# Steering drive wheel for automated guided vehicles

**Who needs it**
- A company that runs its own fleet of guided vehicles indoors and repairs them in its own workshop.
- Its vehicles must drive in any direction and turn on the spot. One unit has to carry, drive and steer.

**Volume**
- 600 units a year.

**Load and motion**
- Wheel of 150 mm; 300 kg on it, with 0.3 of that sideways in a bend.
- At the wheel: 27 N m continuous, 54 N m peak, at 125 rpm (0.98 m/s).
- At the steering axis: 40 N m continuous, 80 N m peak, at 58°/s.
- Steering range at least ±100°.
- With power off, it holds against a push of 500 N at the floor.
- After power-up it finds straight ahead without help.
- A control fault must not let it wind up its cables.

**Fit to the vehicle**
- Flat chassis underside with eight holes for M8 on a 130 mm circle, two opposite 6 mm dowels midway between holes, and a central opening of 100 mm.
- Only cables may rise more than 15 mm above the underside.
- Floor to chassis: 210 mm at most.
- Everything stays within 165 mm of the steering axis, at every angle.
- Ground clearance beside the tread: at least 10 mm.
- Mass: 18 kg at most.
- Supply 48 V; motors for both motions together rated at 460 W output. The servo drives are on the vehicle.

**Environment**
- Indoors, up to 40 °C, with dust and wet mopping. Continuous ratings hold at 40 °C.

**Service**
- The workshop replaces tread, brake or steering motor with hand tools and reuses the rest.

The designer's answer:

## What the floor does to the unit

300 kg is about 3.0 kN upward at the tread, with 0.9 kN sideways in a bend. The side force acts 180 mm below the steering bearing. The tread's middle lies 8 mm off the steering axis, so the bearing sees 908 N × 0.1805 m + 3,005 N × 0.008 m = 188 N m of tilt.

Turning on the spot drags the contact patch round. With 44 mm of tread on the floor, that takes about 0.7 × 2,943 N × 0.011 m = 23 N m. The 40 N m asked for covers it.

## Where two motors fit under a low chassis

At the limits there are 210 + 15 − 150 = 75 mm above the tread.

| Choice | Size at the limits | Verdict |
|---|---|---|
| Traction motor upright over the wheel | stack and coils 45, two bearings 16, brake 32: 93 mm before any bevel gear | too tall |
| Gearless motor in the hub | 100 mm air gap, 58 long, 16 kPa shear: 15 N m | too weak for 27 N m |
| Geared motor lying inside the wheel | motor in a hollow axle, gears in front, brake behind | chosen |
| Steering motor fixed to the chassis | even on the cone's side it must clear a sweep of 116 mm; an upright 62 mm motor then reaches 178 mm | outside 165 mm |
| Steering motor turning with the wheel | pinion walks round a fixed ring; reaches 145.5 mm | chosen |

The second choice has a price: the steering motor's leads must twist along with the traction motor's as the unit steers.

The height adds up from the floor: wheel 150, gap 4.1 and bracket arm 4.9 over the tread's middle, plate 5, slewing ring 25. That makes 189 mm.

## Traction: 24:1 inside a cone

A 3,000 rpm motor needs 24:1 for 125 rpm. One stage with a fixed carrier and an 18-tooth sun of module 1 would need a 432 mm ring. Two stages share one 72-tooth ring instead. The first carrier drives the second sun, the second carrier is fixed, and the ring turns the wheel.

- **Torque:** 1.27 N m × 24 × 0.92 = 28 N m, against 27. The 76 × 35 stack works at 12 kPa of air-gap shear.
- **Planet pins:** at 54 N m, each fixed pin takes 833 N at 5.75 mm from its carrier. On the 7 mm stub that is 140 MPa, or about 350 with a notch factor of 2.5 at the shoulder; case-hardened 16MnCr5 bears about 500 in reversed bending.
- **Hollow spindle:** its wall is 4.5 mm between the 85 mm journal and the stator. At the journal's end, 122 N m gives about 6 MPa, against a yield of about 550.
- **Wheel bearings:** two 6817, 27 mm apart. In a bend one takes about 4.2 kN.
- **Tread:** 9 mm of rubber on a 3 mm steel ring. With a modulus of 50 MPa, which is assumed, half the contact patch is ∛(3 × 3,005 × 75 × 9 / (2 × 50 × 44)) = 11.1 mm long. The rubber gives 11.1² / 150 = 0.82 mm and bears up to 50 × 0.82 / 9 = 4.6 MPa. Cast straight on the core it could be 12 mm thick and would bear 4.2 MPa, but then the wheel would have to come off for a new tread. Whether 9 mm lasts is left to the load test.
- **Cone screws:** eight M4 at 3.5 kN each clamp the tread ring's lip. With friction of 0.1 they hold 8 × 3,500 N × 0.1 × 0.059 m = 165 N m, against 54.
- **Brake:** 2 N m, closed by springs, on the motor shaft. 2 × 24 / 0.075 = 640 N at the floor.

## Steering: a ring that is bearing and gear

A four-point bearing with 36 balls of 8 mm takes load and tilt in one row. The worst ball carries 3,005/36 + 4 × 188/(0.109 × 36) = 275 N axially. The side force adds 5 × 908/36 = 126 N radially, so at 45° the contact takes at most (275 + 126) × √2 = 567 N. By ISO 76 an 8 mm ball bears about 5 × 15.7 × 8² = 5,000 N on raceways of full bearing hardness. The outer ring has 110 teeth of module 1.5 and stands still. The inner ring has a 60 mm bore for cables and ends 0.5 mm below the chassis face, so it cannot rub beside the 100 mm opening.

Three planetary stages of 4.67:1 and a 36-tooth pinion make 310:1.

- **Speed:** 3,000 rpm / 310 = 58°/s.
- **Torque:** 0.19 N m × 310 × 0.8 = 47 N m, against 40.
- **Pinion:** 80 N m peak is 26 N m here, or 970 N on the teeth.
- **Output bearings:** two 6003 stand close together under an overhung pinion. The upper one takes about 2.5 kN at peak.

Sensors switch at about ±122°. At ±132° a post meets the end of a groove in the fixed ring. Another groove covers half the range, so a home sensor knows at power-up which way to turn.

## Materials and processes at 600 a year

| Pieces | Material | Process and what it asks |
|---|---|---|
| Slewing rings | 42CrMo4 | turned, outer ring hobbed; raceways hardened and ground |
| Bracket | ductile iron | sand-cast; 1° draft, rounded inner corners, machined from three sides |
| Carrier plate | S355 | laser-cut, then pilot and holes in one set-up |
| Spindle, shafts | 42CrMo4 | turned; shaft journals ground |
| Wheel core, tread ring, brake shield, carriers | C45 | turned |
| Tread | polyurethane rubber | cast on its ring, crown turned |
| Suns, traction planets, steering planets | 16MnCr5 | hobbed, case-hardened, ground |
| Pinion | 42CrMo4 | hobbed, hardened; bore ground |
| Ring gear, gearbox ring housings | 42CrMo4 | turned, teeth broached |
| Cone, covers, motor housing, flange | 6061 | turned; aluminium keeps mass down |
| Ball spacers; slewing seals | PA6; NBR | moulded |

Only the bracket justifies a casting pattern. From solid it would start as a block of 96 × 138 × 108 mm, about 10 kg of iron. Nearly everything else is round and is turned.

Motors, brake, smaller bearings, balls, sensors, shaft seal, O-rings, glands and screws are bought.

## Cables that twist

Every lead plugs into a board behind the brake, under a lid. Two 8 mm screened torsion cables run from there through the plate's slot, under the inner ring and up the bore. They twist about the steering axis, and the vehicle clamps them 0.7 m on. The steering motor's leads enter by a split gland, so their plugs stay on.

## Building it and opening it again

The traction unit is built first: stator into spindle, rotor, brake shield, wheel, then the gears from the front, the tread on its ring and the cone. It bolts to the bracket from behind with six M6. Brake, rear cover and board follow. The plate goes on top, then the slewing bearing with four M8. The gearmotor comes up from below, and its pinion is shrunk on from above. Last, the steering and sensor leads are plugged in and the lid is closed.

To reach the brake, take off the lid, unplug the leads, loosen the glands and take off the rear cover, then three screws and a circlip. The wheel and the whole gearmotor are harder. The input sun is bonded to the shaft and holds the first gear stage in place, so it must be heated before the wheel comes off. The gearmotor cannot drop out until its pinion is pulled, and a puller only fits with the unit off the vehicle. Bond and shrink fit stay, because they keep play out of joints that reverse all day, so service goes round them.

The tread is cast on a steel ring of its own, and the cone clamps the ring's lip to the wheel. With the wheel off the floor, take out the eight cone screws, take off the cone and slide the ring off to the front; wheel and gears stay. For the steering motor, take off the lid, unplug the motor's leads and loosen their gland. Then take off the end cap, the end shield and the four long screws above them, and the motor comes down in its housing with its small sun. Gears and pinion stay: a thrust plate bonded into the lower ring housing keeps the planets and the two loose carriers from dropping out.

## Check against the brief

| Target | Verdict |
|---|---|
| 300 kg, 0.3 sideways | to be tested: spindle and slewing bearing hold by the sums above, but the bracket arm, the wheel bearings' life and the 9 mm of tread need a load test |
| 27 / 54 N m, 125 rpm | speed met; torque to be tested: 28 N m, and twice that briefly, at an assumed gear efficiency of 92%, and below 89% it falls short |
| 40 / 80 N m, 58°/s | met: 47 N m, and twice that briefly |
| Continuous at 40 °C | to be tested: winding estimated at 108 °C, current folds back at 110 °C |
| Range ±100° | met: ±120° |
| Hold 500 N | met against rolling: 640 N; the steering has no brake, so the 4 N m of twist from the tread's offset is left to the tread's grip and gear friction; under 300 kg the grip alone gives 23 N m at a friction of 0.7 |
| Finds straight ahead | met, by a homing move of up to 120° |
| Cables safe in a fault | post holds peak torque: 1,080 N, 10 mm above the plate, bends its 6 mm stud to 510 MPa at most, and 42CrMo4 this thin yields at about 900; a full-speed impact is to be tested |
| Chassis holes, dowels, opening | met: eight M8 on 130 mm, two 6 mm reamed holes midway, screw heads within 88 mm |
| 15 mm above underside | met: 7.5 mm, the screw heads |
| 210 mm height | met: 189 mm |
| 165 mm radius | met: 145.5 mm |
| 10 mm clearance | met with a new tread: 12.5 mm under the cone, which leaves 2.5 mm for the tread's compression and wear, so the tread must be replaced before it has worn by 2.5 − 0.8 = 1.7 mm |
| 18 kg | met: adding up the pieces gives 16.7 kg |
| 48 V, 460 W | met: 400 + 60 W at the motor shafts |
| Dust and mopping | to be tested; sealant, rubber seals and glands close the electrical rooms, the slewing gear stays open |
| Hand-tool service | met: brake, tread and steering motor come off without heat or a puller; the tread is replaced with its ring, the motor with its housing and small sun |

Two more trade-offs remain. The tread's 8 mm offset lets a peak pull of 720 N twist the steering by 5.8 N m, which the steering motor must hold. There is no absolute encoder on the steering ring, hence the homing move.

design.py (build123d, millimetres) builds the pieces and their assembly, and ends with product, the parts list, where each made piece names the folder of its shop programs. Its other words: bodies: what moves as one, the first standing still; joins: how the copies of a body hold; joints: a tree, each at 0 in the pose drawn; couples: gears, screws, belts and cables; cables: drawn only; order: each copy with the way it comes from, and how far; show: about six seconds of the product at work; stands: false if it is held, hung or bolted down; mounted: what a wall, door or bench holds; planet: wheels on a carrier; part_of: the larger machine; in_place: wound, tied or threaded where it sits; carries: the load of its use; yearly: how many are made in a year; spec: the ratings, loads, sizes and flows of such a product; drives: what moves each axis; tools: tool points with their payload; tolerances: datums, sizes and fits that matter, by piece. Part 1 of 3:

FILE: design.py
"""Horizontal AGV steering drive wheel, 150 mm.

The toothed outer ring is bolted under the vehicle; everything else steers with the bracket.
The steering axis is z, the axle runs along x with the cone toward -x. X_ and Z_ sizes are stations along these axes.
"""
from math import acos, atan2, cos, degrees, hypot, pi, radians, sin, sqrt, tan
from typing import NamedTuple

from build123d import *


class Turned(NamedTuple):
    """A stepped round piece. Each step is (diameter, station where it ends); the piece's z = 0 is at start."""
    start: float
    outside: list
    inside: list = ()
    edge: float = 0.5  # lead-in chamfer on every outer corner
    taper: tuple = ()  # a seal's lead-in, in place of one such chamfer: side (1 outside, -1 bore), station, diameter there, angle

    @property
    def length(self):
        return self.outside[-1][1] - self.start


class Holes(NamedTuple):
    """Equal holes along z from a face: "drill", "ream", "tap", or "slot" for a dowel. A negative depth goes down."""
    kind: str
    d: float
    spots: list
    face: float
    depth: float
    blind: bool = False
    counterbore: tuple = ()  # diameter, depth
    countersink: float = 0


class Track(NamedTuple):
    """A curved groove in the outer ring's underside, between two angles."""
    r: float
    first: float
    last: float
    depth: float


class Gear(NamedTuple):
    module: float
    teeth: int
    backlash: float  # taken off each tooth's thickness
    internal: bool = False

    @property
    def pitch_r(self):
        return self.module * self.teeth / 2

    @property
    def tip_d(self):
        return self.module * (self.teeth + (-2 if self.internal else 2))


def polar(r, angle):
    return r * cos(radians(angle)), r * sin(radians(angle))


def ring_of(circle_d, count, first=0):
    return [polar(circle_d / 2, first + 360 * k / count) for k in range(count)]


def hole_and_slot(d, spots, face, depth, blind=False):
    """For a pair of dowels that stand in the mating piece: a reamed hole locates, and a slot that points at it clocks."""
    return [Holes("ream", d, spots[:1], face, depth, blind), Holes("slot", d + SLOT_PLAY, spots[1:], face, depth, blind)]


# ---- Fits and standard parts
PILOT = 0.04  # play of a pilot or a plain journal, off the shaft
BIG_PILOT = 0.1  # the same from 100 mm on
PRESS = 0.03  # interference of a press fit, on the shaft; off the hole for a bought pin or sleeve
SEAT = 0.015  # a turning outer bearing ring's seat is so much tight (M7); a ring that floats or stands still has so much play
BONDED_SEAT = 0.02  # play of an outer ring that slides in with its shaft and is set in retaining compound (H7)
JOURNAL = 0.006  # a turning shaft is ground to k5 under its bearings
PIN_GRIP = 0.02  # off the hole that holds an m6 dowel
DOWEL_FLOAT, SLOT_PLAY = 0.3, 0.02  # a dowel's slot is so much longer than wide, and so much wider than its m6 dowel's nominal size
SEAM_RELIEF = 0.2  # the gearbox's shoulders stand back so far, so that only the wide faces round the tie screws bear
SLIP = 0.03  # off a shaft whose hub is slid on and bonded
BOND = 0.05  # glue gap
KEY_GRIP = 0.02  # a shaft's keyway is P9
MOUTH = 0.3  # chamfer of tapped and reamed holes
DRILL_POINT = 140
PRESSURE_ANGLE = 20
PITCH = {3: 0.5, 4: 0.7, 5: 0.8, 6: 1, 8: 1.25, 16: 1.5}  # ISO 261; M16 is the glands' fine thread (EN 60423)
CLEARANCE = {3: 3.4, 4: 4.5, 5: 5.5, 6: 6.6, 8: 9}  # ISO 273
CAP_HEAD = {3: (5.5, 2.5), 4: (7, 3), 5: (8.5, 4), 6: (10, 5), 8: (13, 6)}  # ISO 4762: head, key
HEAD_KNURLS, KNURL_W, HEAD_BAND = 48, 0.025, 0.22  # the larger heads are knurled over a plain band; sizes as shares of the thread
SUNK_HEAD_D = 8.96  # ISO 10642 M4
B608, B6001, B6003, B6817 = (8, 22, 7), (12, 28, 8), (17, 35, 10), (85, 110, 13)  # ISO 15: bore, outside, width
NEEDLE = (8, 12, 10)  # HK0810
BUSH = (8, 10, 12)  # ISO 3547; sold oversize for a press fit but drawn at the size of its seat
PLANET_BUSH = (5.04, 7, 8)  # the same; its bore as it comes out in that seat
THRUST_WASHER, SHIM = (8.1, 15, 1), (17.05, 24, 1)  # the shim to DIN 988
SHAFT_SEAL = (12, 22, 7)  # DIN 3760; sold oversize for a press fit but drawn at the size of its seat
SEAL_BORE_DEPTH, SEAL_BORE_TAPER, SEAL_TRACK_TAPER = 7.3, (22.8, 20), (10.2, 25)  # DIN 3760; each lead-in's diameter at its mouth, and angle
O_RING, LID_RING, O_GROOVE_W, O_GROOVE_DEPTH = (100, 2), (76, 2), 2.7, 1.6
O_LEAD_IN = (0.6, 1.5)  # of the bore that an O-ring enters
MAGNET = (6, 2.5)
CIRCLIP_17 = (16.2, 1, 2.3, 3.8, 3.3)  # DIN 471: groove, thickness, back, lug, gap
CIRCLIP_10 = (9.6, 1, 1.8, 3.3, 2.4)
CIRCLIP_6 = (5.7, 0.7, 1.3, 2.7, 1.5)
CLIP_PLAY = 0.1
WAVE_28, WAVE_22 = (27.6, 23, 1.4), (21.6, 17.8, 1.2)  # outside, inside, working height; free, they are twice as high
WAVE_PRESS = 0.2  # drawn so far into what they press on
GLAND_THREAD, GLAND_REACH, GLAND_LENGTH, GLAND_BORE, GLAND_SPANNER = 16, 6, 21, 9, 18

# ---- Main levels
WHEEL_D = 150
Z_AXLE = WHEEL_D / 2
Z_PLATE, PLATE_T = 159, 5
Z_DECK = Z_PLATE + PLATE_T
Z_RING, Z_TEETH_TOP, Z_MOUNT = 172.5, 184.5, 189

# ---- Slewing bearing
RING_GEAR, PINION_GEAR = Gear(1.5, 110, 0.1), Gear(1.5, 36, 0.1)
MOTOR_OFFSET, MOTOR_ANGLE = RING_GEAR.pitch_r + PINION_GEAR.pitch_r, -60
MOTOR_AT = polar(MOTOR_OFFSET, MOTOR_ANGLE)
LAND_D, BORE_D, INNER_D, RECESS_D = 150, 60, 108, 119
Z_RECESS = Z_MOUNT - 0.5  # the inner ring ends here too, so that it turns clear of the chassis
BALL_D, BALLS, Z_BALLS = 8, 36, (Z_RING + Z_RECESS) / 2  # balls and raceways
SEAL_T, LIP_GRIP, SEAL_GROOVE_D, SEAL_GROOVE_W, SEAL_COVER_D = 2, 0.4, 115, 1.8, 111  # each seal's foot is squeezed in a groove
Z_SEALS = (Z_BALLS - 5.9, Z_BALLS + 5.9)
RACE_D = INNER_D + 1
ARCH_R, RACE_PLAY = 4.2, 0.02
SPACER_D, SPACER_L, SPACER_PLAY = 6.5, 2.1, 0.04
FILLING_GAP = 0.65  # degrees of slack on each side of the last ball
BALL_STEP = (360 - 2 * FILLING_GAP) / BALLS
STEER_RANGE, STEER_STOP, LIMIT_LEAD = 120, 132, 12  # the limit sensors switch at 122
TRACK_R, TRACK_W, TRACK_DEPTH, STOP_ANGLE, STOP_NOSE, STOP_FLATS = 74, 7, 3.5, 60, 6, 10  # stop groove and post
HOME_R, HOME_ANGLE, HOME_DEPTH = 65, 82, 2  # the home sensor sees a groove all through a left turn and steel all through a right one
CHASSIS_CIRCLE, CHASSIS_ANGLE = 130, 4 - MOTOR_ANGLE
KING_SCREWS = [(x, y) for x in (22.5, -22.5) for y in (30, -30)]
KING_DOWELS, KING_DOWEL, KING_DOWEL_DEPTH = [(0, 36), (0, -36)], (6, 20), 8
PLUG_D, PLUG_TAIL_R, PLUG_END_R, PLUG_SCREW_R = 10, 19, 53.5, 42
PLUG_RIBS, RIB_PITCH, RIB_GAP, RIB_START = 6, 1.5, 1, 2.5
PLUG_RELIEF, GREASE_WAY = 0.3, 3  # the plug's piece of raceway stands back, so that it carries no load

OUTER_RING = Turned(Z_RING, [(RING_GEAR.tip_d, Z_TEETH_TOP), (LAND_D, Z_MOUNT)],
                    [(SEAL_COVER_D, Z_SEALS[0]), (RACE_D + 1, Z_SEALS[1]), (SEAL_COVER_D, Z_RECESS), (RECESS_D, Z_MOUNT)], 0.3)
CHASSIS_HOLES = [Holes("tap", 8, ring_of(CHASSIS_CIRCLE, 8, CHASSIS_ANGLE), OUTER_RING.length, -10, True),
                 Holes("ream", 6, ring_of(CHASSIS_CIRCLE, 2, CHASSIS_ANGLE + 112.5), OUTER_RING.length, -9, True)]
TRACK_MIDDLE, HOME_EDGE = STOP_ANGLE - MOTOR_ANGLE, HOME_ANGLE - MOTOR_ANGLE
TRACK_SWEEP = STEER_STOP - degrees((TRACK_W - STOP_NOSE) / 2 / TRACK_R)
TRACKS = {"stop groove": Track(TRACK_R, TRACK_MIDDLE - TRACK_SWEEP, TRACK_MIDDLE + TRACK_SWEEP, TRACK_DEPTH),  # the limit sensors see its ends
          "home groove": Track(HOME_R, HOME_EDGE + degrees(TRACK_W / 2 / HOME_R), HOME_EDGE + STEER_STOP + 3, HOME_DEPTH)}
STOP_POST = Turned(Z_PLATE - 8.5, [(6, Z_DECK), (12, Z_RING - 0.5), (STOP_NOSE, Z_RING + TRACK_DEPTH - 0.5)])  # M6 stud, body, nose
STOP_THREAD, Z_STOP_FLATS, STOP_AT = 11, Z_DECK + 4, polar(TRACK_R, STOP_ANGLE)

# The loom's two cables pass under the inner ring, are clamped low in its bore and rise on both sides of the grease gun's way
LOOM_D, LOOM_LANES, LOOM_WAY_W, LOOM_WAY_DEPTH = 8, {"power": -13, "signals": 13}, 10, 4.5
X_CLAMP, CLAMP_W, CLAMP_H, CLAMP_SQUEEZE = 13, 10, 11, 0.5
CLAMP_SCREWS = [(X_CLAMP, 22.5), (X_CLAMP, -22.5)]

INNER_RING = Turned(Z_DECK, [(INNER_D, Z_RECESS)], [(BORE_D, Z_RECESS)])
PLUG_SCREW_SEAT = 6
INNER_RING_HOLES = [Holes("drill", CLEARANCE[8], KING_SCREWS, 0, INNER_RING.length),
                    *hole_and_slot(KING_DOWEL[0], KING_DOWELS, 0, KING_DOWEL_DEPTH, True),
                    Holes("drill", CLEARANCE[3], [(PLUG_SCREW_R, 0)], 0, Z_BALLS - Z_DECK - 2, counterbore=(6, PLUG_SCREW_SEAT))]
FILLING_HOLE = Holes("ream", PLUG_D, [(0, Z_BALLS - Z_DECK)], INNER_D / 2, -(INNER_D - BORE_D) / 2 - 2)  # along the ring's x
PLUG = Turned(PLUG_TAIL_R, [(PLUG_D - PILOT, PLUG_END_R)], [(GREASE_WAY, PLUG_END_R)], 0.3)
NIPPLE_HOLE = Holes("tap", 6, [(0, 0)], 0, 7, True)  # for DIN 71412 A M6
PLUG_CROSS_HOLE = Holes("tap", 3, [(0, PLUG_SCREW_R - PLUG_TAIL_R)], PLUG_D / 2, -PLUG_D)  # along the plug's x

# ---- Carrier plate; its far half mirrors the near one
HUB_R, LOBE_R, WAIST_R, PLATE_REACH = 54, 36, 80, 140
SLOT_W, SLOT_END, SLOT_R = 36, 96, 5  # cable slot
FLANGE_PILOT, FLANGE_CIRCLE = 40, 52
SENSOR_D, SENSOR_L, SENSOR_THREAD, SENSOR_GAP, SENSOR_NUT = 5, 30, 25, 0.6, 2.5  # the gap is set by two nuts
SENSORS = {"right limit": polar(TRACK_R, STOP_ANGLE - LIMIT_LEAD), "left limit": polar(TRACK_R, STOP_ANGLE + LIMIT_LEAD), "home": polar(HOME_R, HOME_ANGLE)}
Z_SENSOR = Z_RING - SENSOR_GAP - SENSOR_L
FLANGE_SCREWS = [(MOTOR_AT[0] + x, MOTOR_AT[1] + y) for x, y in ring_of(FLANGE_CIRCLE, 4)]
PLATE_HOLES = [Holes("drill", CLEARANCE[8], KING_SCREWS, 0, PLATE_T),
               Holes("drill", CLEARANCE[5], FLANGE_SCREWS, 0, PLATE_T),
               Holes("drill", CLEARANCE[4], [(120, 0)], 0, PLATE_T),
               Holes("drill", 6.2, [STOP_AT], 0, PLATE_T),
               Holes("drill", SENSOR_D + 0.2, list(SENSORS.values()), 0, PLATE_T),
               *hole_and_slot(KING_DOWEL[0], KING_DOWELS, 0, PLATE_T)]

# ---- Wheel
X_CONE, X_CREASE, X_POCKET, X_TREAD, X_LIP, X_CORE, X_TREAD_END = -112, -44.5, -45, -37, -35, -33, 21
CORE_D, TREAD_RING_D, LIP_BORE, SHOULDER_R, CROWN = 126, 132, 106, 7, 1
CONE_D, CONE_FLAT_D, CONE_TAPER, CONE_BLEND, CONE_PILOT = 125, 57, 19, 33, 104
CONE_ROOM = [(CONE_PILOT / 2, 24), (40, 58), (31, 69)]  # radius, depth from the base
CONE_CIRCLE, POCKET_D, WHEEL_TURN = 118, 10, 12
CONE_SCREWS, WHEEL_DOWELS, WHEEL_DOWEL = ring_of(CONE_CIRCLE, 8), ring_of(CONE_CIRCLE, 2, 22.5), (4, 10)
CONE_L = X_TREAD - X_CONE
CONE_HOLES = [Holes("drill", CLEARANCE[4], CONE_SCREWS, X_POCKET - X_CONE, X_TREAD - X_POCKET)]
X_BEARINGS = (-30, -3)
X_FRONT, X_JOURNAL_END = X_BEARINGS[0], X_BEARINGS[1] + B6817[2]
INNER_SHOULDER, OUTER_SHOULDER = 91, 103
NIP = 0.5  # the journal is so much shorter than its stack, so that the fixed carrier clamps the inner rings at their least width too
X_RING_GROOVES, RING_GROOVE_W, RING_GROOVE_D = (-23, -13, -3, 7), 4, TREAD_RING_D - 2  # the tread keys into them
CORE = Turned(X_CORE, [(CORE_D - PILOT, X_TREAD_END)],  # only a small pilot's play, as the tread's ring rolls under load
              [(B6817[1] - SEAT, X_FRONT + B6817[2]), (OUTER_SHOULDER, X_BEARINGS[1]), (B6817[1] - SEAT, X_TREAD_END)])
CORE_HOLES = [Holes("tap", 4, CONE_SCREWS, 0, 10, True), Holes("ream", WHEEL_DOWEL[0] - PIN_GRIP, WHEEL_DOWELS, 0, 6.5, True)]
TREAD_RING = Turned(X_TREAD, [(TREAD_RING_D, X_TREAD_END)], [(LIP_BORE, X_LIP), (CORE_D, X_TREAD_END)])  # the cone clamps its lip
TREAD_RING_HOLES = [Holes("drill", CLEARANCE[4], CONE_SCREWS + WHEEL_DOWELS, 0, X_LIP - X_TREAD)]
BEARING_SPACER = Turned(X_FRONT + B6817[2], [(INNER_SHOULDER, X_BEARINGS[1])], [(B6817[0] + 0.1, X_BEARINGS[1])])  # as long as the core's shoulder

# ---- Traction reducer, 24:1
SUN, PLANET, ANNULUS = Gear(1, 18, 0.06), Gear(1, 27, 0.06), Gear(1, 72, 0.06, True)
ORBIT_D = 2 * (SUN.pitch_r + PLANET.pitch_r)
PLANET_W, END_PLAY, CARRIER_T = 11, 0.25, 7
X_FIXED_CARRIER, X_FLOATING_CARRIER = -40, -61
NOSE_D, PIN_HEAD, PIN_STUB, SUN_STUB, INPUT_BORE, INPUT_SUN_L = 30, 16, 7, 15, 6, 16
X_FIRST_PLANETS, X_INPUT_SUN = X_FLOATING_CARRIER - END_PLAY - PLANET_W, X_FLOATING_CARRIER - END_PLAY - INPUT_SUN_L
ANNULUS_RING = Turned(-73, [(86, -45), (CONE_PILOT - BIG_PILOT, X_LIP), (CONE_D, X_CORE), (B6817[1] - BIG_PILOT, X_FRONT)],
                      [(ANNULUS.tip_d, X_FIXED_CARRIER - 1), (96, X_FRONT - 2), (OUTER_SHOULDER, X_FRONT)])
ANNULUS_W = ANNULUS_RING.inside[0][1] - ANNULUS_RING.start
X_O_RING = -41
ANNULUS_GROOVE = (CONE_PILOT - 2 * O_GROOVE_DEPTH, X_O_RING - O_GROOVE_W / 2 - ANNULUS_RING.start, O_GROOVE_W)
ANNULUS_HOLES = [Holes("drill", CLEARANCE[4], CONE_SCREWS, X_CORE - ANNULUS_RING.start, X_LIP - X_CORE),
                 *hole_and_slot(WHEEL_DOWEL[0], WHEEL_DOWELS, X_CORE - ANNULUS_RING.start, X_LIP - X_CORE)]
CARRIER_SCREWS, CARRIER_DOWELS, CARRIER_DOWEL = ring_of(56, 3, 60), ring_of(68, 1, 30), (5, 16)
FIXED_CARRIER = Turned(X_FIXED_CARRIER, [(INNER_SHOULDER, X_FRONT)], [(NOSE_D, X_FRONT)])
FIXED_CARRIER_HOLES = [Holes("ream", PIN_STUB, ring_of(ORBIT_D, 3), 0, FIXED_CARRIER.length),
                       Holes("drill", CLEARANCE[5], CARRIER_SCREWS, 0, FIXED_CARRIER.length),
                       Holes("slot", CARRIER_DOWEL[0] + SLOT_PLAY, CARRIER_DOWELS, 0, FIXED_CARRIER.length)]  # the nose locates, the dowel clocks
FLOATING_CARRIER = Turned(0, [(60, CARRIER_T)], [(SUN_STUB, CARRIER_T)], 0.3)
FLOATING_CARRIER_HOLES = [Holes("ream", PIN_STUB, ring_of(ORBIT_D, 3), 0, CARRIER_T)]
PLANET_PIN = Turned(-PLANET_W - 2 * END_PLAY - 1.5, [(PIN_HEAD, -PLANET_W - 2 * END_PLAY), (NEEDLE[0] - 0.03, 0), (PIN_STUB + PRESS, CARRIER_T)], edge=0.3)
TRACTION_PLANET = Turned(0, [(PLANET.tip_d, PLANET_W)], [(NEEDLE[1] - PRESS, PLANET_W)], 0.3)
X_SUN_END = X_FIXED_CARRIER - 2 * END_PLAY
X_THRUST_WASHER = X_SUN_END + END_PLAY
X_SEAL_TRACK = X_THRUST_WASHER + THRUST_WASHER[2]
# The suns that sit in a carrier have a straight knurl on the stub; it is drawn plain
SECOND_SUN = Turned(X_FLOATING_CARRIER, [(SUN_STUB + PRESS, X_FLOATING_CARRIER + CARRIER_T), (SUN.tip_d, X_SUN_END)], [(BUSH[1], X_SUN_END)], 0.3)
INPUT_SUN = Turned(0, [(SUN.tip_d, INPUT_SUN_L)], [(INPUT_BORE, INPUT_SUN_L)], 0.3)
SUN_KEY, MOTOR_KEY, BRAKE_KEY, PINION_KEY = (2, 14, 1.2, 1), (2, 6, 1.2, 1), (3, 10, 1.8, 1.4), (5, 12, 3, 2.3)  # DIN 6885: side, length, depth in shaft and hub

# ---- Traction motor, brake and encoder
TRACTION_MOTOR = (76, 44, 20, 35)  # stator outside and bore, rotor bore, stack
WINDING, AIR_GAP, ROTOR_OVERHANG = 5, 0.6, 2
END_GAP, COIL_ROOM_D = 1.5, TRACTION_MOTOR[0] - 3  # room beyond the coil ends and the rotor; the bore round the coil ends
X_NOSE, X_MOTOR_ROOM, X_FLANGE, X_SHIELD, X_LEG, X_BRAKE = -38, -20, 12, 21, 27, 36
X_STATOR = X_MOTOR_ROOM + END_GAP + WINDING
X_STATOR_END = X_STATOR + TRACTION_MOTOR[3]
X_ROTOR, X_ROTOR_END, X_COILS_END = X_STATOR - ROTOR_OVERHANG, X_STATOR_END + ROTOR_OVERHANG, X_STATOR_END + WINDING
X_REAR_BEARING, X_COIL_POCKET = X_ROTOR_END + END_GAP, X_COILS_END + END_GAP
COLLAR_D, COLLAR_L, COLLAR_RECESS = 80, 3, 3.5  # the spindle's collar carries the stack's end and centres the brake shield, which bears on the flange only
BEARING_BOSS_D = 36  # the rear coil ends lie round this boss, in a ring pocket of the shield
FLANGE_D, LEG_BORE, LEG_CIRCLE = 104, 78, 92
LEG_SCREWS, SHIELD_SCREWS = ring_of(LEG_CIRCLE, 6, 30), ring_of(LEG_CIRCLE, 3, 60)
BRAKE_D, BRAKE_L, BRAKE_BORE, BRAKE_SCREWS = 76, 32, 10, ring_of(66, 3, 60)
BRAKE_DISC, BRAKE_ARMATURE, BRAKE_HUB = 5.5, 4, 14
SPINDLE = Turned(X_NOSE, [(NOSE_D - PILOT, X_FRONT + NIP), (B6817[0] - SEAT, X_JOURNAL_END), (INNER_SHOULDER, X_FLANGE), (FLANGE_D, X_SHIELD),
                          (COLLAR_D - PILOT, X_SHIELD + COLLAR_L)],
                 [(SHAFT_SEAL[1], X_NOSE + SEAL_BORE_DEPTH), (20, X_MOTOR_ROOM - B6001[2]), (B6001[1] + BONDED_SEAT, X_MOTOR_ROOM),
                  (COIL_ROOM_D, X_STATOR), (TRACTION_MOTOR[0] + BOND, X_SHIELD + COLLAR_L)], taper=(-1, X_NOSE, *SEAL_BORE_TAPER))
SPINDLE_FRONT_HOLES = [Holes("tap", 5, CARRIER_SCREWS, X_FRONT + NIP - X_NOSE, 6.7, True),  # blind, to keep grease from the motor
                       Holes("ream", CARRIER_DOWEL[0] - PIN_GRIP, CARRIER_DOWELS, X_FRONT + NIP - X_NOSE, 6, True)]
SPINDLE_REAR_HOLES = [Holes("tap", 6, LEG_SCREWS, X_SHIELD - X_NOSE, X_FLANGE - X_SHIELD),
                      Holes("tap", 4, SHIELD_SCREWS, X_SHIELD - X_NOSE, X_FLANGE - X_SHIELD)]
BRAKE_SHIELD = Turned(X_SHIELD, [(FLANGE_D, X_LEG), (LEG_BORE - PILOT, X_BRAKE)],
                      [(COLLAR_D, X_SHIELD + COLLAR_RECESS), (B6001[1] + SEAT, X_REAR_BEARING + B6001[2] + WAVE_28[2]), (20, X_BRAKE)])
BRAKE_SHIELD_HOLES = [Holes("drill", CLEARANCE[6], LEG_SCREWS, X_LEG - X_SHIELD, X_SHIELD - X_LEG),
                      Holes("drill", CLEARANCE[4], SHIELD_SCREWS, X_LEG - X_SHIELD, X_SHIELD - X_LEG, countersink=9.4),
                      Holes("tap", 4, BRAKE_SCREWS, BRAKE_SHIELD.length, X_COIL_POCKET - X_BRAKE)]
LEAD_WAY_W, LEAD_WAY_R = 16, (35, 41)  # slot through shield, leg and rear cover; it passes the stator's plug
X_SHAFT_END, SHAFT_POCKET, HOLDER_SPIGOT, HOLDER_L = 65.5, 2.5, 2, 6
# A brass holder keeps each encoder's magnet clear of the steel shaft.
MAGNET_HOLDER = Turned(-HOLDER_SPIGOT, [(MAGNET[0], 0), (8, HOLDER_L)], [(0, HOLDER_L - MAGNET[1]), (MAGNET[0] + BOND, HOLDER_L)], 0.3)
TRACTION_SHAFT = Turned(-80, [(INPUT_BORE - SLIP, X_INPUT_SUN + INPUT_SUN_L), (BUSH[0] - PILOT, X_SEAL_TRACK),
                              (B6001[0] + JOURNAL, X_MOTOR_ROOM), (15, X_ROTOR - 3), (24, X_ROTOR), (TRACTION_MOTOR[2] - SLIP, X_ROTOR_END),
                              (15, X_REAR_BEARING), (B6001[0] + JOURNAL, X_BRAKE), (BRAKE_BORE - 0.01, X_SHAFT_END)],
                        [(0, X_SHAFT_END - SHAFT_POCKET), (MAGNET[0] + BOND, X_SHAFT_END)], 0.3, taper=(1, X_SEAL_TRACK, *SEAL_TRACK_TAPER))
X_SUN_KEY, X_BRAKE_KEY = X_INPUT_SUN + INPUT_SUN_L / 2, X_BRAKE + BRAKE_HUB / 2
BOARD_T, BOARD_SPACER = 1.6, 5
ENCODER_BOARD, ENCODER_CORNER, ENCODER_SPAN, ENCODER_SOCKET = (38, 24), 7, 30, (0, -8.3)

# ---- Rear cover: the room of brake and encoder in front, a wall, and the terminal room under a lid
X_COVER, X_LEG_END, X_COVER_FLOOR, X_BOX_FLOOR, X_COVER_SCREWS, X_GLANDS, X_COVER_END, X_LID_END = 54, 56, 81, 87, 86, 97, 123, 127
BOX_BORE, PORT_D, PORT_R, GLAND_FLAT_W, LID_SPIGOT = 80, 22, 27.5, 32, 6
X_LEAD_WAY_END = X_GLANDS - GLAND_FLAT_W / 2 - 3  # a wall stays between the lead way and the glands' flat
JUNCTION_D, JUNCTION_NOTCH, JUNCTION_SPACER, JUNCTION_SCREWS = BOX_BORE - 2, (24, 16), 3, ring_of(69, 4, 45)  # notch: width, floor
SOCKETS = {"loom traction": (-17, 4), "traction phases": (-1, 4), "loom steering": (-22, -15), "steering phases": (-9, -28), "brake": (-6, -15),  # y, up
           "loom signals": (17, -3), "traction encoder": (29, 11), "steering encoder": (10, -28), "sensors": (28, -14.5), "thermometer": (6.5, -15)}
SOCKET_PEGS = [(SOCKETS[name][0] + y, SOCKETS[name][1] + up) for name, y in (("loom traction", -2.3), ("traction phases", 2.3)) for up in (-8, 8)]
REAR_COVER = Turned(X_COVER, [(FLANGE_D - BIG_PILOT, X_COVER_END)], [(LEG_BORE, X_COVER_FLOOR), (0, X_BOX_FLOOR), (BOX_BORE, X_COVER_END)])
WALL_FACE, WALL_T, LID_SCREWS = X_COVER_FLOOR - X_COVER, X_BOX_FLOOR - X_COVER_FLOOR, ring_of(LEG_CIRCLE, 4, 45)
REAR_COVER_HOLES = [Holes("drill", CLEARANCE[4], SHIELD_SCREWS, 0, X_COVER_SCREWS - X_COVER),
                    Holes("drill", PORT_D, [(PORT_R, 0)], WALL_FACE, WALL_T),
                    Holes("tap", 3, ring_of(ENCODER_SPAN, 2, 90) + JUNCTION_SCREWS, WALL_FACE, WALL_T)]
COVER_COUNTERBORES = Holes("drill", 8, SHIELD_SCREWS, REAR_COVER.length, X_COVER_SCREWS - X_COVER_END)
LID_THREADS = Holes("tap", 4, LID_SCREWS, REAR_COVER.length, -10, True)
GLAND_HOLES = {0: Holes("tap", GLAND_THREAD, [(0, y) for y in LOOM_LANES.values()], 44.5, -12),  # by their angle from the top; each face is a flat
               **dict.fromkeys((90, 270), Holes("tap", GLAND_THREAD, [(0, 0)], 47, -9))}
LID = Turned(X_COVER_END - LID_SPIGOT, [(BOX_BORE - BIG_PILOT, X_COVER_END), (FLANGE_D - BIG_PILOT, X_LID_END)], [(71, X_COVER_END), (0, X_LID_END)])
LID_GROOVE = (BOX_BORE - 2 * O_GROOVE_DEPTH, 1.2, O_GROOVE_W)
LID_HOLES = [Holes("drill", CLEARANCE[4], LID_SCREWS, LID.length, X_COVER_END - X_LID_END)]

# ---- Bracket, in the axle's frame: z along the axle, x up
ARM_HALF_W, LEG_R, ARM_TOP, ARM_LIP, RELIEF_R = 46, 54, Z_PLATE - Z_AXLE, 66, 78.5
X_ARM, X_LEG_FACE, DRAFT, PAD_SLOPE, CAST_R = -40, 28.5, 1, 40, 3
ROOT_R = 8  # where the arm grows out of the leg, over the tread
ARM_STEP = 0.5  # the arm's sides stand back from the leg's
LEG_SCREW_SEAT = 47.5
BRACKET_BACK_HOLES = [Holes("drill", CLEARANCE[6], LEG_SCREWS, X_COVER, X_LEG - X_COVER, counterbore=(11, X_COVER - LEG_SCREW_SEAT)),
                      Holes("tap", 4, SHIELD_SCREWS, X_COVER, -10, True)]
BRACKET_TOP_HOLES = [Holes("tap", 8, KING_SCREWS, ARM_TOP, -15),  # these in the product's x and y
                     Holes("tap", 3, CLAMP_SCREWS, ARM_TOP, -10),
                     Holes("ream", KING_DOWEL[0] - PIN_GRIP, KING_DOWELS, ARM_TOP, -KING_DOWEL_DEPTH, True)]

# ---- Steering gearmotor
MOTOR_D, SPIGOT_D, SPIGOT_L = 62, 59, 1.5
Z_CAP, Z_END_SHIELD, Z_HOUSING, Z_LOWER_RING, Z_UPPER_RING, Z_FLANGE, Z_PINION, Z_PINION_TOP = 17, 34.5, 43, 96.5, 114, 143.5, 171.5, 180
S_SUN, S_PLANET, S_ANNULUS = Gear(0.7, 18, 0.04), Gear(0.7, 24, 0.04), Gear(0.7, 66, 0.04, True)
S_ORBIT_D = 2 * (S_SUN.pitch_r + S_PLANET.pitch_r)
S_PLANET_W, S_CARRIER_T, S_CARRIER_D, S_PLAY = 8, 5, 40, 0.2
S_PIN, S_STUB, S_PILOT, S_PILOT_L = (5, 12), 9, 4, 4
Z_PLANETS = [101 + k * (S_PLANET_W + S_CARRIER_T + 2 * S_PLAY) for k in range(3)]
Z_CARRIERS = [z + S_PLANET_W + S_PLAY for z in Z_PLANETS]
THRUST_PLATE = (58.5, 16, 0.5)  # bonded into the lower ring housing, it holds the gears up while the motor is off
Z_THRUST = Z_PLANETS[0] - S_PLAY
Z_HOUSING_TOP = Z_THRUST - THRUST_PLATE[2]
Z_OUTPUT_BEARINGS = (Z_FLANGE - SPIGOT_L, Z_DECK - B6003[2])
TIE_SCREWS, TIE_HOLE, TIE_SEAT, CAP_SCREWS, CAP_SEAT = ring_of(54, 4, 45), 3.2, 5.5, ring_of(53, 4), 3.5
HOUSING_SCREWS = ring_of(54, 4, 67.5)  # they come from below, and the end shield covers their heads
GEAR_DOWELS, GEAR_DOWEL = ring_of(54, 2, 22.5), (3, 8)  # they take the last stage's torque into the flange
OUTPUT_D, PINION_TURN = 14, -5
STEERING_MOTOR = (46, 26, 12, 24)  # stator outside and bore, rotor bore, stack
Z_SHAFT_END, Z_STATOR, Z_MOTOR_ROOM = 36.5, 56, 88
Z_STATOR_TOP, Z_SHIELD_FOOT, Z_SHIELD_TOP = Z_STATOR + STEERING_MOTOR[3], Z_END_SHIELD - 2, Z_HOUSING + 3
CAP_BORE, CAP_FLOOR, CAP_ROUND = 44, 3, 1.5
# The leads are laid into a notch in the cap's rim on the far side, through a slit rubber seal that the end shield squeezes
EXIT_ANGLE, Z_EXIT, EXIT_LANES, NOTCH_W, NOTCH_DEPTH = 45, 29.5, {"steering phases": -2.75, "steering encoder": 2.75}, 10, 8
LEAD_SEAL, LEAD_SEAL_R, LEAD_SEAL_SLIT = (15, 11.5, 5), 26, 0.3  # width, height, thickness
SEAL_POCKET_W, SEAL_POCKET_DEPTH = LEAD_SEAL[2] - 0.5, LEAD_SEAL[1] - 1.2

PINION = Turned(Z_PINION, [(PINION_GEAR.tip_d, Z_PINION_TOP)], [(OUTPUT_D, Z_PINION_TOP)], 0.3)  # shrunk on at 250 C; the fit alone holds twice the peak torque
OUTPUT_FLANGE = Turned(Z_OUTPUT_BEARINGS[0], [(SPIGOT_D - PILOT, Z_FLANGE + SEAM_RELIEF), (MOTOR_D, Z_PLATE), (FLANGE_PILOT - PILOT, Z_DECK)],
                       [(B6003[1] + BONDED_SEAT, Z_OUTPUT_BEARINGS[0] + B6003[2]), (30, Z_OUTPUT_BEARINGS[1]), (B6003[1] + BONDED_SEAT, Z_DECK)], 0.3)
FLANGE_FACE = Z_PLATE - OUTPUT_FLANGE.start
OUTPUT_FLANGE_HOLES = [Holes("tap", 5, ring_of(FLANGE_CIRCLE, 4), FLANGE_FACE, -12, True),
                       Holes("drill", TIE_HOLE, TIE_SCREWS, FLANGE_FACE, -FLANGE_FACE, counterbore=(6, TIE_SEAT))]
OUTPUT_FLANGE_DOWELS = hole_and_slot(GEAR_DOWEL[0], GEAR_DOWELS, 0, GEAR_DOWEL[1] / 2 + 0.5, True)
OUTPUT_SHAFT = Turned(Z_CARRIERS[2], [(S_CARRIER_D, Z_CARRIERS[2] + S_CARRIER_T), (21, Z_OUTPUT_BEARINGS[0]), (B6003[0] + JOURNAL, Z_PINION), (OUTPUT_D + PRESS, Z_PINION_TOP)],
                      [(S_PILOT, Z_CARRIERS[2] + S_PILOT_L + 1), (0, Z_PINION_TOP)], 0.3)
CENTRE_HOLE_D, Z_PINION_KEY, Z_MOTOR_KEY = 2.5, Z_PINION_TOP - 0.5 - PINION_KEY[1] / 2, Z_PLANETS[0] + S_PLANET_W / 2
S_PIN_HOLES = [Holes("ream", S_PIN[0] - PRESS, ring_of(S_ORBIT_D, 3), 0, S_CARRIER_T)]
UPPER_RING = Turned(Z_UPPER_RING - SPIGOT_L, [(SPIGOT_D - PILOT, Z_UPPER_RING + SEAM_RELIEF), (MOTOR_D, Z_FLANGE)],
                    [(S_ANNULUS.tip_d, Z_FLANGE - SPIGOT_L), (SPIGOT_D, Z_FLANGE)], 0.3)
LOWER_RING = Turned(Z_LOWER_RING, [(MOTOR_D, Z_UPPER_RING)],
                    [(SPIGOT_D, Z_THRUST), (S_ANNULUS.tip_d, Z_UPPER_RING - SPIGOT_L), (SPIGOT_D, Z_UPPER_RING)], 0.3)
UPPER_RING_HOLES = [Holes("drill", TIE_HOLE, TIE_SCREWS, 0, UPPER_RING.length - SPIGOT_L),
                    Holes("ream", GEAR_DOWEL[0] - PIN_GRIP, GEAR_DOWELS, UPPER_RING.length - SPIGOT_L, -GEAR_DOWEL[1] / 2, True)]
LOWER_RING_HOLES = [Holes("tap", 3, TIE_SCREWS, Z_UPPER_RING - SPIGOT_L - Z_LOWER_RING, Z_THRUST - Z_UPPER_RING + SPIGOT_L),
                    Holes("tap", 3, HOUSING_SCREWS, Z_THRUST - Z_LOWER_RING, Z_UPPER_RING - SPIGOT_L - Z_THRUST)]
STEERING_CARRIER = Turned(0, [(S_CARRIER_D, S_CARRIER_T)], [(S_STUB, S_CARRIER_T)], 0.3)
S_SUN_TOP = S_CARRIER_T + S_PLAY + S_PLANET_W
STEERING_SUN = Turned(0, [(S_STUB + PRESS, S_CARRIER_T), (S_SUN.tip_d, S_SUN_TOP), (S_PILOT - PILOT, S_SUN_TOP + S_PILOT_L)],
                      [(S_PILOT, S_PILOT_L + 1), (0, S_SUN_TOP + S_PILOT_L)], 0.3)
MOTOR_PINION = Turned(0, [(S_SUN.tip_d, S_PLANET_W)], [(INPUT_BORE, S_PLANET_W)], 0.3)
STEERING_PLANET = Turned(0, [(S_PLANET.tip_d, S_PLANET_W)], [(PLANET_BUSH[1], S_PLANET_W)], 0.3)  # its bush runs on a bought dowel
MOTOR_HOUSING = Turned(Z_HOUSING, [(MOTOR_D, Z_LOWER_RING - SEAM_RELIEF), (SPIGOT_D - PILOT, Z_HOUSING_TOP)],
                       [(STEERING_MOTOR[0] + BOND, Z_STATOR_TOP), (STEERING_MOTOR[0] - 3, Z_MOTOR_ROOM), (B608[1] + BONDED_SEAT, Z_MOTOR_ROOM + B608[2]),
                        (THRUST_PLATE[1], Z_HOUSING_TOP)], 0.3)
HOUSING_FOOT_HOLES = [Holes("tap", 3, CAP_SCREWS, 0, 9, True),
                      Holes("drill", CLEARANCE[3], HOUSING_SCREWS, 0, MOTOR_HOUSING.length, counterbore=(6, CAP_SEAT))]
END_SHIELD = Turned(Z_SHIELD_FOOT, [(CAP_BORE - PILOT, Z_END_SHIELD), (MOTOR_D, Z_HOUSING), (STEERING_MOTOR[0] + BOND - PILOT, Z_SHIELD_TOP)],
                    [(15, Z_SHIELD_TOP - B608[2] - WAVE_22[2]), (B608[1] + SEAT, Z_SHIELD_TOP)], 0.3)
END_SHIELD_HOLES = [Holes("drill", CLEARANCE[3], CAP_SCREWS, Z_END_SHIELD - Z_SHIELD_FOOT, Z_HOUSING - Z_END_SHIELD),
                    Holes("tap", 3, ring_of(ENCODER_SPAN, 2, EXIT_ANGLE + 90), 0, 7, True),
                    Holes("drill", 12, [polar(19, EXIT_ANGLE - 9)], 0, END_SHIELD.length, countersink=13)]  # passes the stator's plug; its lead runs clear of the wall
END_CAP = Turned(Z_CAP, [(MOTOR_D, Z_END_SHIELD)], [(0, Z_CAP + CAP_FLOOR), (CAP_BORE, Z_END_SHIELD)], 0.3)
END_CAP_HOLES = [Holes("drill", CLEARANCE[3], CAP_SCREWS, 0, END_CAP.length, counterbore=(6, CAP_SEAT))]
STEERING_SHAFT = Turned(Z_SHAFT_END, [(B608[0] + JOURNAL, Z_SHIELD_TOP), (STEERING_MOTOR[2] - SLIP, Z_STATOR_TOP + ROTOR_OVERHANG), (15, Z_MOTOR_ROOM - 3),
                                      (11, Z_MOTOR_ROOM), (B608[0] + JOURNAL, Z_PLANETS[0]), (INPUT_BORE - SLIP, Z_PLANETS[0] + S_PLANET_W),
                                      (S_PILOT - PILOT, Z_PLANETS[0] + S_PLANET_W + S_PILOT_L)],
                        [(MAGNET[0] + BOND, Z_SHAFT_END + SHAFT_POCKET), (0, Z_PLANETS[0] + S_PLANET_W + S_PILOT_L)], 0.3)

# ---- Leads
LEAD_BEND, WIRE_PITCH = 3.1, 2.6
LEAD_D = {"traction phases": 2.4, "thermometer": 1.6, "brake": 2.8, "traction encoder": 3.4, "steering phases": 3.2, "steering encoder": 3.4, "sensors": 2.2,
          "loom traction": 2.4, "loom steering": 1.4, "loom signals": 1}  # the loom's cores fan out flat behind their jackets
MOUTHS = {"traction phases": 16, "loom traction": 16, "steering phases": 9.9, "loom steering": 9.9, "brake": 9.9, "loom signals": 9.6,  # over the board
          **dict.fromkeys(("traction encoder", "steering encoder", "sensors", "thermometer"), 4.3)}
WINDING_LEAD_R, PAST_BRAKE_R, PORT_LEAD_R, X_LOOP = 32.5, 42, 30, X_COVER_END - 2
X_LOOM_RISE, Z_LOOM, Z_LOOM_END = -17, Z_PLATE + LOOM_D / 2, Z_MOUNT + 60

FOOT = (Align.CENTER, Align.CENTER, Align.MIN)


# ---- Sketches and features that many pieces share
def step_points(piece, side):
    """(radius, z) along the outside (side 1) or the bore (side -1), with the outer corners chamfered."""
    steps = (piece.outside if side > 0 else piece.inside) or [(0, piece.outside[-1][1])]
    points, low = [], 0
    for k, (d, end) in enumerate(steps):
        r, high = d / 2, end - piece.start
        rises = [side * (r - steps[n][0] / 2) if 0 <= n < len(steps) else r for n in (k - 1, k + 1)]
        first, last = [min(piece.edge, rise / 2.5) if r and rise > 0.2 else 0 for rise in rises]
        run = first
        if piece.taper[:2] == (side, piece.start + low):
            first = abs(r - piece.taper[2] / 2)
            run = first / tan(radians(piece.taper[3]))
        points += [(r - side * first, low), (r, low + run)] if first else [(r, low)]
        points += [(r, high - last), (r - side * last, high)] if last else [(r, high)]
        low = high
    return points


def half_section(points):
    with BuildSketch(Plane.XZ) as section:
        with BuildLine():
            Polyline(*points, close=True)
        make_face()
    return section.sketch


def turned_section(piece):
    return half_section(step_points(piece, 1) + step_points(piece, -1)[::-1])


def pilot_drill(holes):
    """Diameter and full depth of the drill that opens these holes."""
    deep = abs(holes.depth)
    if holes.kind == "tap":
        return round(holes.d - PITCH[holes.d] + 0.001, 1), deep + 1.6 * PITCH[holes.d] * holes.blind
    return (round(holes.d - 0.2, 1), deep + 0.6 * holes.blind) if holes.kind in ("ream", "slot") else (holes.d, deep)


def mouth_d(holes):
    return holes.countersink or (holes.d + 2 * MOUTH if holes.kind != "drill" else 0)


def hole_shape(holes):
    """One hole, from its face at z = 0: counterbore or chamfer, barrel and drill point. A slot is drawn out along x."""
    r, deep, way = holes.d / 2, abs(holes.depth), holes.depth / abs(holes.depth)
    if holes.counterbore:
        points = [(holes.counterbore[0] / 2, 0), (holes.counterbore[0] / 2, holes.counterbore[1]), (r, holes.counterbore[1])]
    else:
        points = [(mouth_d(holes) / 2, 0), (r, mouth_d(holes) / 2 - r)] if mouth_d(holes) else [(r, 0)]
    drill_d, drill_deep = pilot_drill(holes)
    if holes.blind:
        points += [(r, deep), (drill_d / 2, deep), (drill_d / 2, drill_deep), (0, drill_deep + drill_d / 2 / tan(radians(DRILL_POINT / 2)))]
    else:
        points += [(r, deep), (0, deep)]
    with BuildPart() as hole:
        revolve(half_section([(0, 0)] + [(x, way * z) for x, z in points]), Axis.Z)
        if holes.kind == "slot":
            with BuildSketch():
                SlotCenterToCenter(DOWEL_FLOAT, holes.d)
            extrude(amount=holes.depth)
            for z, width in ((0, mouth_d(holes)), (way * MOUTH, holes.d)):
                with BuildSketch(Plane.XY.offset(z)):
                    SlotCenterToCenter(DOWEL_FLOAT, width)
            loft(ruled=True)
    return hole.part


def drill(hole_sets, plane=Plane.XY):
    for holes in hole_sets:
        shape = hole_shape(holes)
        with Locations(*[plane.location * Pos(x, y, holes.face) * Rot(0, 0, degrees(atan2(y, x)) if holes.kind == "slot" else 0) for x, y in holes.spots]):
            add(shape, mode=Mode.SUBTRACT)


def flank(gear, count=3):
    """(radius, half angle of the tooth) from root to tip. For an internal gear it is the tooth space, which lies on +x."""
    alpha, r, m = radians(PRESSURE_ANGLE), gear.pitch_r, gear.module
    base = r * cos(alpha)
    low, high = (r - m - 0.05, r + 1.25 * m) if gear.internal else (r - 1.25 * m, r + m)
    half = (pi * m / 2 + (gear.backlash if gear.internal else -gear.backlash)) / (2 * r) + tan(alpha) - alpha
    start = max(low, base)
    radii = [start + (high - start) * (k / (count - 1)) ** 1.3 for k in range(count)]
    curve = [(x, degrees(half - tan(acos(base / x)) + acos(base / x))) for x in radii]
    return [(low, curve[0][1])] * (low < base) + curve


def gear_outline(gear):
    """Involute teeth, one of them on +x."""
    side, step = flank(gear), 360 / gear.teeth
    with BuildSketch() as outline:
        with BuildLine() as tooth:
            for way in (-1, 1):
                points = [polar(r, way * a) for r, a in side]
                ThreePointArc(*points[-3:])
                if len(points) > 3:
                    Line(*points[:2])
            Line(polar(side[-1][0], -side[-1][1]), polar(*side[-1]))
            Line(polar(*side[0]), polar(side[0][0], step - side[0][1]))
        make_face([edge.rotate(Axis.Z, k * step) for k in range(gear.teeth) for edge in tooth.edges()])
    return outline.sketch


def tooth_gaps(gear):
    with BuildSketch() as gaps:
        Circle(gear.tip_d / 2 + 1)
        add(gear_outline(gear), mode=Mode.SUBTRACT)
    return gaps.sketch


def cut_teeth(gear, low, high):
    cut = gear_outline(gear) if gear.internal else tooth_gaps(gear)
    extrude(Pos(0, 0, low) * cut, amount=high - low, dir=(0, 0, 1), mode=Mode.SUBTRACT)


def cut_groove(bottom_d, low, width):
    revolve(half_section([(bottom_d / 2, low), (bottom_d / 2 + 3, low), (bottom_d / 2 + 3, low + width), (bottom_d / 2, low + width)]), Axis.Z, mode=Mode.SUBTRACT)


def cut_inner_groove(bottom_d, middle, width):
    with Locations((0, 0, middle)):
        Cylinder(bottom_d / 2, width, mode=Mode.SUBTRACT)


def cut_hub_keyway(key, bore, length):
    Box(bore / 2 + key[3], key[0], length, align=(Align.MIN, Align.CENTER, Align.MIN), mode=Mode.SUBTRACT)

def key_outline(key, run_out=0, less=0):
    """Round-ended, along z in the YZ plane; run_out lengthens it upward."""
    with BuildSketch(Plane.YZ) as outline:
        with Locations((0, run_out / 2)):
            SlotOverall(key[1] + run_out - less, key[0] - less, rotation=90)
    return outline.sketch


def cut_shaft_keyway(key, shaft_d, z, run_out=0):
    extrude(Pos(shaft_d / 2 - key[2], 0, z) * key_outline(key, run_out, KEY_GRIP), amount=2 * key[0], dir=(1, 0, 0), mode=Mode.SUBTRACT)


ARCH_SHIFT = (ARCH_R - BALL_D / 2 - RACE_PLAY) / sqrt(2)


def raceway_section(z):
    """Pointed arches that touch the ball at 45 degrees, at four points."""
    with BuildSketch(Plane.XZ) as arch:
        with Locations((RACE_D / 2, z)):
            Circle(ARCH_R + 1)
        for x, y in ring_of(2 * sqrt(2) * ARCH_SHIFT, 4, 45):
            with Locations((RACE_D / 2 + x, z + y)):
                Circle(ARCH_R, mode=Mode.INTERSECT)
    return arch.sketch


def turned_piece(piece, *hole_sets):
    with BuildPart() as part:
        revolve(turned_section(piece), Axis.Z)
        drill(hole_sets)
    return part.part


def turned_gear(piece, gear, *hole_sets, low=0, high=None):
    with BuildPart() as part:
        revolve(turned_section(piece), Axis.Z)
        cut_teeth(gear, low, high or piece.length)
        drill(hole_sets)
    return part.part


# ---- Slewing bearing
def make_outer_ring():
    with BuildPart() as ring:
        revolve(turned_section(OUTER_RING), Axis.Z)
        revolve(raceway_section(Z_BALLS - Z_RING), Axis.Z, mode=Mode.SUBTRACT)
        cut_teeth(RING_GEAR, 0, Z_TEETH_TOP - Z_RING)
        drill(CHASSIS_HOLES)
        for z in Z_SEALS:
            cut_inner_groove(SEAL_GROOVE_D, z - Z_RING, SEAL_GROOVE_W)
        for track in TRACKS.values():
            with BuildSketch():
                with BuildLine(mode=Mode.PRIVATE) as middle:
                    CenterArc((0, 0), track.r, track.first, track.last - track.first)
                SlotArc(middle.edge(), TRACK_W)
            extrude(amount=track.depth, dir=(0, 0, 1), mode=Mode.SUBTRACT)
    return ring.part


def make_inner_ring():
    with BuildPart() as ring:
        revolve(turned_section(INNER_RING), Axis.Z)
        revolve(raceway_section(Z_BALLS - Z_DECK), Axis.Z, mode=Mode.SUBTRACT)
        drill([FILLING_HOLE], Plane.YZ)
        drill(INNER_RING_HOLES)
        with Locations(*[(0, y) for y in LOOM_LANES.values()]):
            Box(INNER_D, LOOM_WAY_W, LOOM_WAY_DEPTH, align=(Align.MIN, Align.CENTER, Align.MIN), mode=Mode.SUBTRACT)
    return ring.part


def make_filling_plug():
    """Its z runs outward through the inner ring, its x down toward the screw."""
    with BuildPart() as plug:
        revolve(turned_section(PLUG), Axis.Z)
        with Locations(*[(0, 0, RIB_START + k * RIB_PITCH) for k in range(PLUG_RIBS)]):  # grip for pulling it
            Torus((PLUG_D - PILOT) / 2, RIB_GAP / 2, mode=Mode.SUBTRACT)
        drill([NIPPLE_HOLE])
        with Locations((0, 0, RACE_D / 2 - PLUG_RELIEF - PLUG_TAIL_R)):
            Cylinder(BALL_D / 2, 2 * PLUG_D, rotation=(90, 0, 0), mode=Mode.SUBTRACT)
        drill([PLUG_CROSS_HOLE], Plane.YZ)
    return plug.part


BALL_CHORD = RACE_D * sin(radians(BALL_STEP / 2))


def make_ball_spacer():
    with BuildPart() as spacer:
        Cylinder(SPACER_D / 2, SPACER_L)
        with Locations((0, 0, BALL_CHORD / 2), (0, 0, -BALL_CHORD / 2)):
            Sphere(BALL_D / 2 + SPACER_PLAY, mode=Mode.SUBTRACT)
    return spacer.part


def flat_ring(outside, inside, thickness):
    with BuildPart() as ring:
        with BuildSketch():
            Circle(outside / 2)
            Circle(inside / 2, mode=Mode.SUBTRACT)
        extrude(amount=thickness)
    return ring.part


def make_slewing_seal():
    """A foot for the outer ring's groove and a lip that slants toward +z, away from the balls, so that old grease can leave under it."""
    back, mouth, tip, half = SEAL_GROOVE_D / 2 - 0.2, SEAL_COVER_D / 2, INNER_D / 2 - LIP_GRIP, SEAL_T / 2
    with BuildPart() as seal:
        revolve(half_section([(back, -half), (back, half), (mouth + 0.1, half), (mouth - 0.2, 0.1), (tip + 0.4, half), (tip, half), (tip, half - 0.6), (mouth - 0.3, -half)]), Axis.Z)
    return seal.part


def make_stop_post():
    with BuildPart() as post:
        revolve(turned_section(STOP_POST), Axis.Z)
        with Locations(*[(x, 0, Z_STOP_FLATS - STOP_POST.start) for x in (-STOP_FLATS, STOP_FLATS)]):
            Box(STOP_FLATS, STOP_FLATS, STOP_POST.length, align=FOOT, mode=Mode.SUBTRACT)
    return post.part


def make_lead_clamp():
    """Its grooves press the loom onto the bracket's top; its origin lies there, on the steering axis."""
    with BuildPart() as clamp:
        with BuildSketch():
            with Locations((X_CLAMP, 0)):
                Rectangle(CLAMP_W, BORE_D)
            Circle(BORE_D / 2 - 0.5, mode=Mode.INTERSECT)
        extrude(amount=CLAMP_H)
        with BuildSketch(Plane.YZ):
            with Locations(*[(y, 0) for y in LOOM_LANES.values()]):
                SlotOverall(2 * (LOOM_D - CLAMP_SQUEEZE), LOOM_D + 0.4, rotation=90)
        extrude(amount=BORE_D, mode=Mode.SUBTRACT)
        drill([Holes("drill", CLEARANCE[3], CLAMP_SCREWS, 0, CLAMP_H)])
    return clamp.part


# ---- Plate and bracket
def plate_outline():
    """Hub, two waists, two lobes and the arc that joins them."""
    def at(along, across):
        return polar(hypot(along, across), MOTOR_ANGLE + degrees(atan2(across, along)))
    waist = sqrt((HUB_R + WAIST_R) ** 2 - (LOBE_R + WAIST_R) ** 2)
    share = HUB_R / (HUB_R + WAIST_R)
    on_hub = at(waist * share, -(LOBE_R + WAIST_R) * share)
    free = PLATE_REACH - LOBE_R
    back = (MOTOR_OFFSET ** 2 - free ** 2) / (2 * (free - MOTOR_AT[0]))  # the big arc's centre lies this far behind the axis
    x, y = polar(PLATE_REACH + back, degrees(atan2(MOTOR_AT[1], MOTOR_AT[0] + back)))
    with BuildSketch() as outline:
        with BuildLine():
            for way in (1, -1):
                a, b, c, d = [(p[0], way * p[1]) for p in (on_hub, at(waist, -LOBE_R), at(MOTOR_OFFSET, -LOBE_R), (x - back, y))]
                RadiusArc(a, b, way * WAIST_R)
                Line(b, c)
                RadiusArc(c, d, -way * LOBE_R)
            ThreePointArc((x - back, y), (PLATE_REACH, 0), (x - back, -y))
            ThreePointArc(on_hub, (-HUB_R, 0), (on_hub[0], -on_hub[1]))
        make_face()
    return outline.sketch


def plate_window():
    with BuildSketch() as window:
        Circle(BORE_D / 2)
        RectangleRounded(SLOT_END, SLOT_W, SLOT_R, align=(Align.MIN, Align.CENTER))
    return window.sketch


def make_carrier_plate():
    with BuildPart() as plate:
        extrude(plate_outline(), amount=PLATE_T, dir=(0, 0, 1))
        extrude(plate_window(), amount=PLATE_T, dir=(0, 0, 1), mode=Mode.SUBTRACT)
        with Locations(MOTOR_AT):
            Cylinder(FLANGE_PILOT / 2, PLATE_T, align=FOOT, mode=Mode.SUBTRACT)
        drill(PLATE_HOLES)
    return plate.part


def bracket_outline(z, top, step=0):
    """The leg seen along the axle at station z; it narrows toward the arm's end by the draft."""
    less = step + (X_LEG_END - z) * tan(radians(DRAFT))
    lean = degrees(atan2(ARM_HALF_W, ARM_LIP) + acos(LEG_R / hypot(ARM_HALF_W, ARM_LIP)))
    touch = polar(LEG_R - less, lean)
    knee = (touch[0] + (touch[1] - ARM_HALF_W + less) * tan(radians(lean)), ARM_HALF_W - less)
    side = [touch, knee, (top - less, ARM_HALF_W - less)]
    with BuildSketch(Plane.XY.offset(z)) as outline:
        with BuildLine():
            Polyline(*side, *[(x, -y) for x, y in side[::-1]])
            ThreePointArc(touch, (less - LEG_R, 0), (touch[0], -touch[1]))
        make_face()
    return outline.sketch


def wheel_room():
    """What the casting leaves free in front of the leg: the relief over the tread and all below the arm's lips."""
    far = X_ARM - 5
    grow = (X_LEG_FACE - far) * tan(radians(DRAFT))
    with BuildPart() as relief:
        with Locations((0, 0, far)):
            Cone(RELIEF_R + grow, RELIEF_R, X_LEG_FACE - far, align=FOOT)
        fillet(relief.edges().group_by(Axis.Z)[-1], ROOT_R)
    with BuildPart() as room:
        with BuildSketch(Plane.XZ) as side:
            Polygon((-WHEEL_D, far), (ARM_LIP + grow, far), (ARM_LIP, X_LEG_FACE), (-WHEEL_D, X_LEG_FACE), align=None)
            fillet(side.vertices().group_by(Axis.Y)[-1].sort_by(Axis.X)[-1], CAST_R)
        extrude(amount=WHEEL_D, both=True)
        add(relief.part)
    return room.part


def bracket_blank(stock=0):
    """The casting's outside; stock stands on the top, the back and the motor's pad."""
    top = ARM_TOP + stock + (X_LEG_END - X_ARM) * tan(radians(DRAFT))
    pad, slope = X_LEG_FACE - X_LEG, tan(radians(PAD_SLOPE))
    with BuildPart() as blank:
        loft([bracket_outline(z, top + ARM_STEP, ARM_STEP) for z in (X_ARM, X_LEG_FACE)], ruled=True)
        add(wheel_room(), mode=Mode.SUBTRACT)
        loft([bracket_outline(z, top) for z in (X_LEG_FACE, X_LEG_END + stock)], ruled=True)
        with Locations((0, 0, X_LEG - stock)):
            Cone(FLANGE_D / 2 - stock * slope, FLANGE_D / 2 + pad * slope, pad + stock, align=FOOT)
    return blank.part


BRACKET_TOP = Plane(origin=(0, 0, 0), x_dir=(0, 0, 1), z_dir=(1, 0, 0))


def lead_way():
    with BuildSketch() as way:
        SlotCenterPoint((sum(LEAD_WAY_R) / 2, 0), (LEAD_WAY_R[1], 0), LEAD_WAY_W)
    return way.sketch


def make_bracket():
    blank = bracket_blank()
    seat = [(0, X_LEG), (LEG_BORE / 2 + 0.5, X_LEG), (LEG_BORE / 2, X_LEG + 0.5), (LEG_BORE / 2, X_COVER), (FLANGE_D / 2, X_COVER), (FLANGE_D / 2, X_LEG_END), (0, X_LEG_END)]
    with BuildPart() as bracket:
        add(blank)
        split(bisect_by=Plane.YZ.offset(ARM_TOP), keep=Keep.BOTTOM)
        revolve(half_section(seat), Axis.Z, mode=Mode.SUBTRACT)
        extrude(Pos(0, 0, X_LEG) * lead_way(), amount=X_COVER - X_LEG, mode=Mode.SUBTRACT)
        drill(BRACKET_BACK_HOLES)
        drill(BRACKET_TOP_HOLES, BRACKET_TOP)
    return bracket.part


# ---- Wheel
RING_GROOVES = [(RING_GROOVE_D, x - RING_GROOVE_W / 2 - X_TREAD, RING_GROOVE_W) for x in X_RING_GROOVES]


def make_wheel_core():
    return turned_piece(CORE, *CORE_HOLES)


def make_tread_ring():
    with BuildPart() as ring:
        revolve(turned_section(TREAD_RING), Axis.Z)
        for groove in RING_GROOVES:
            cut_groove(*groove)
        drill(TREAD_RING_HOLES)
    return ring.part
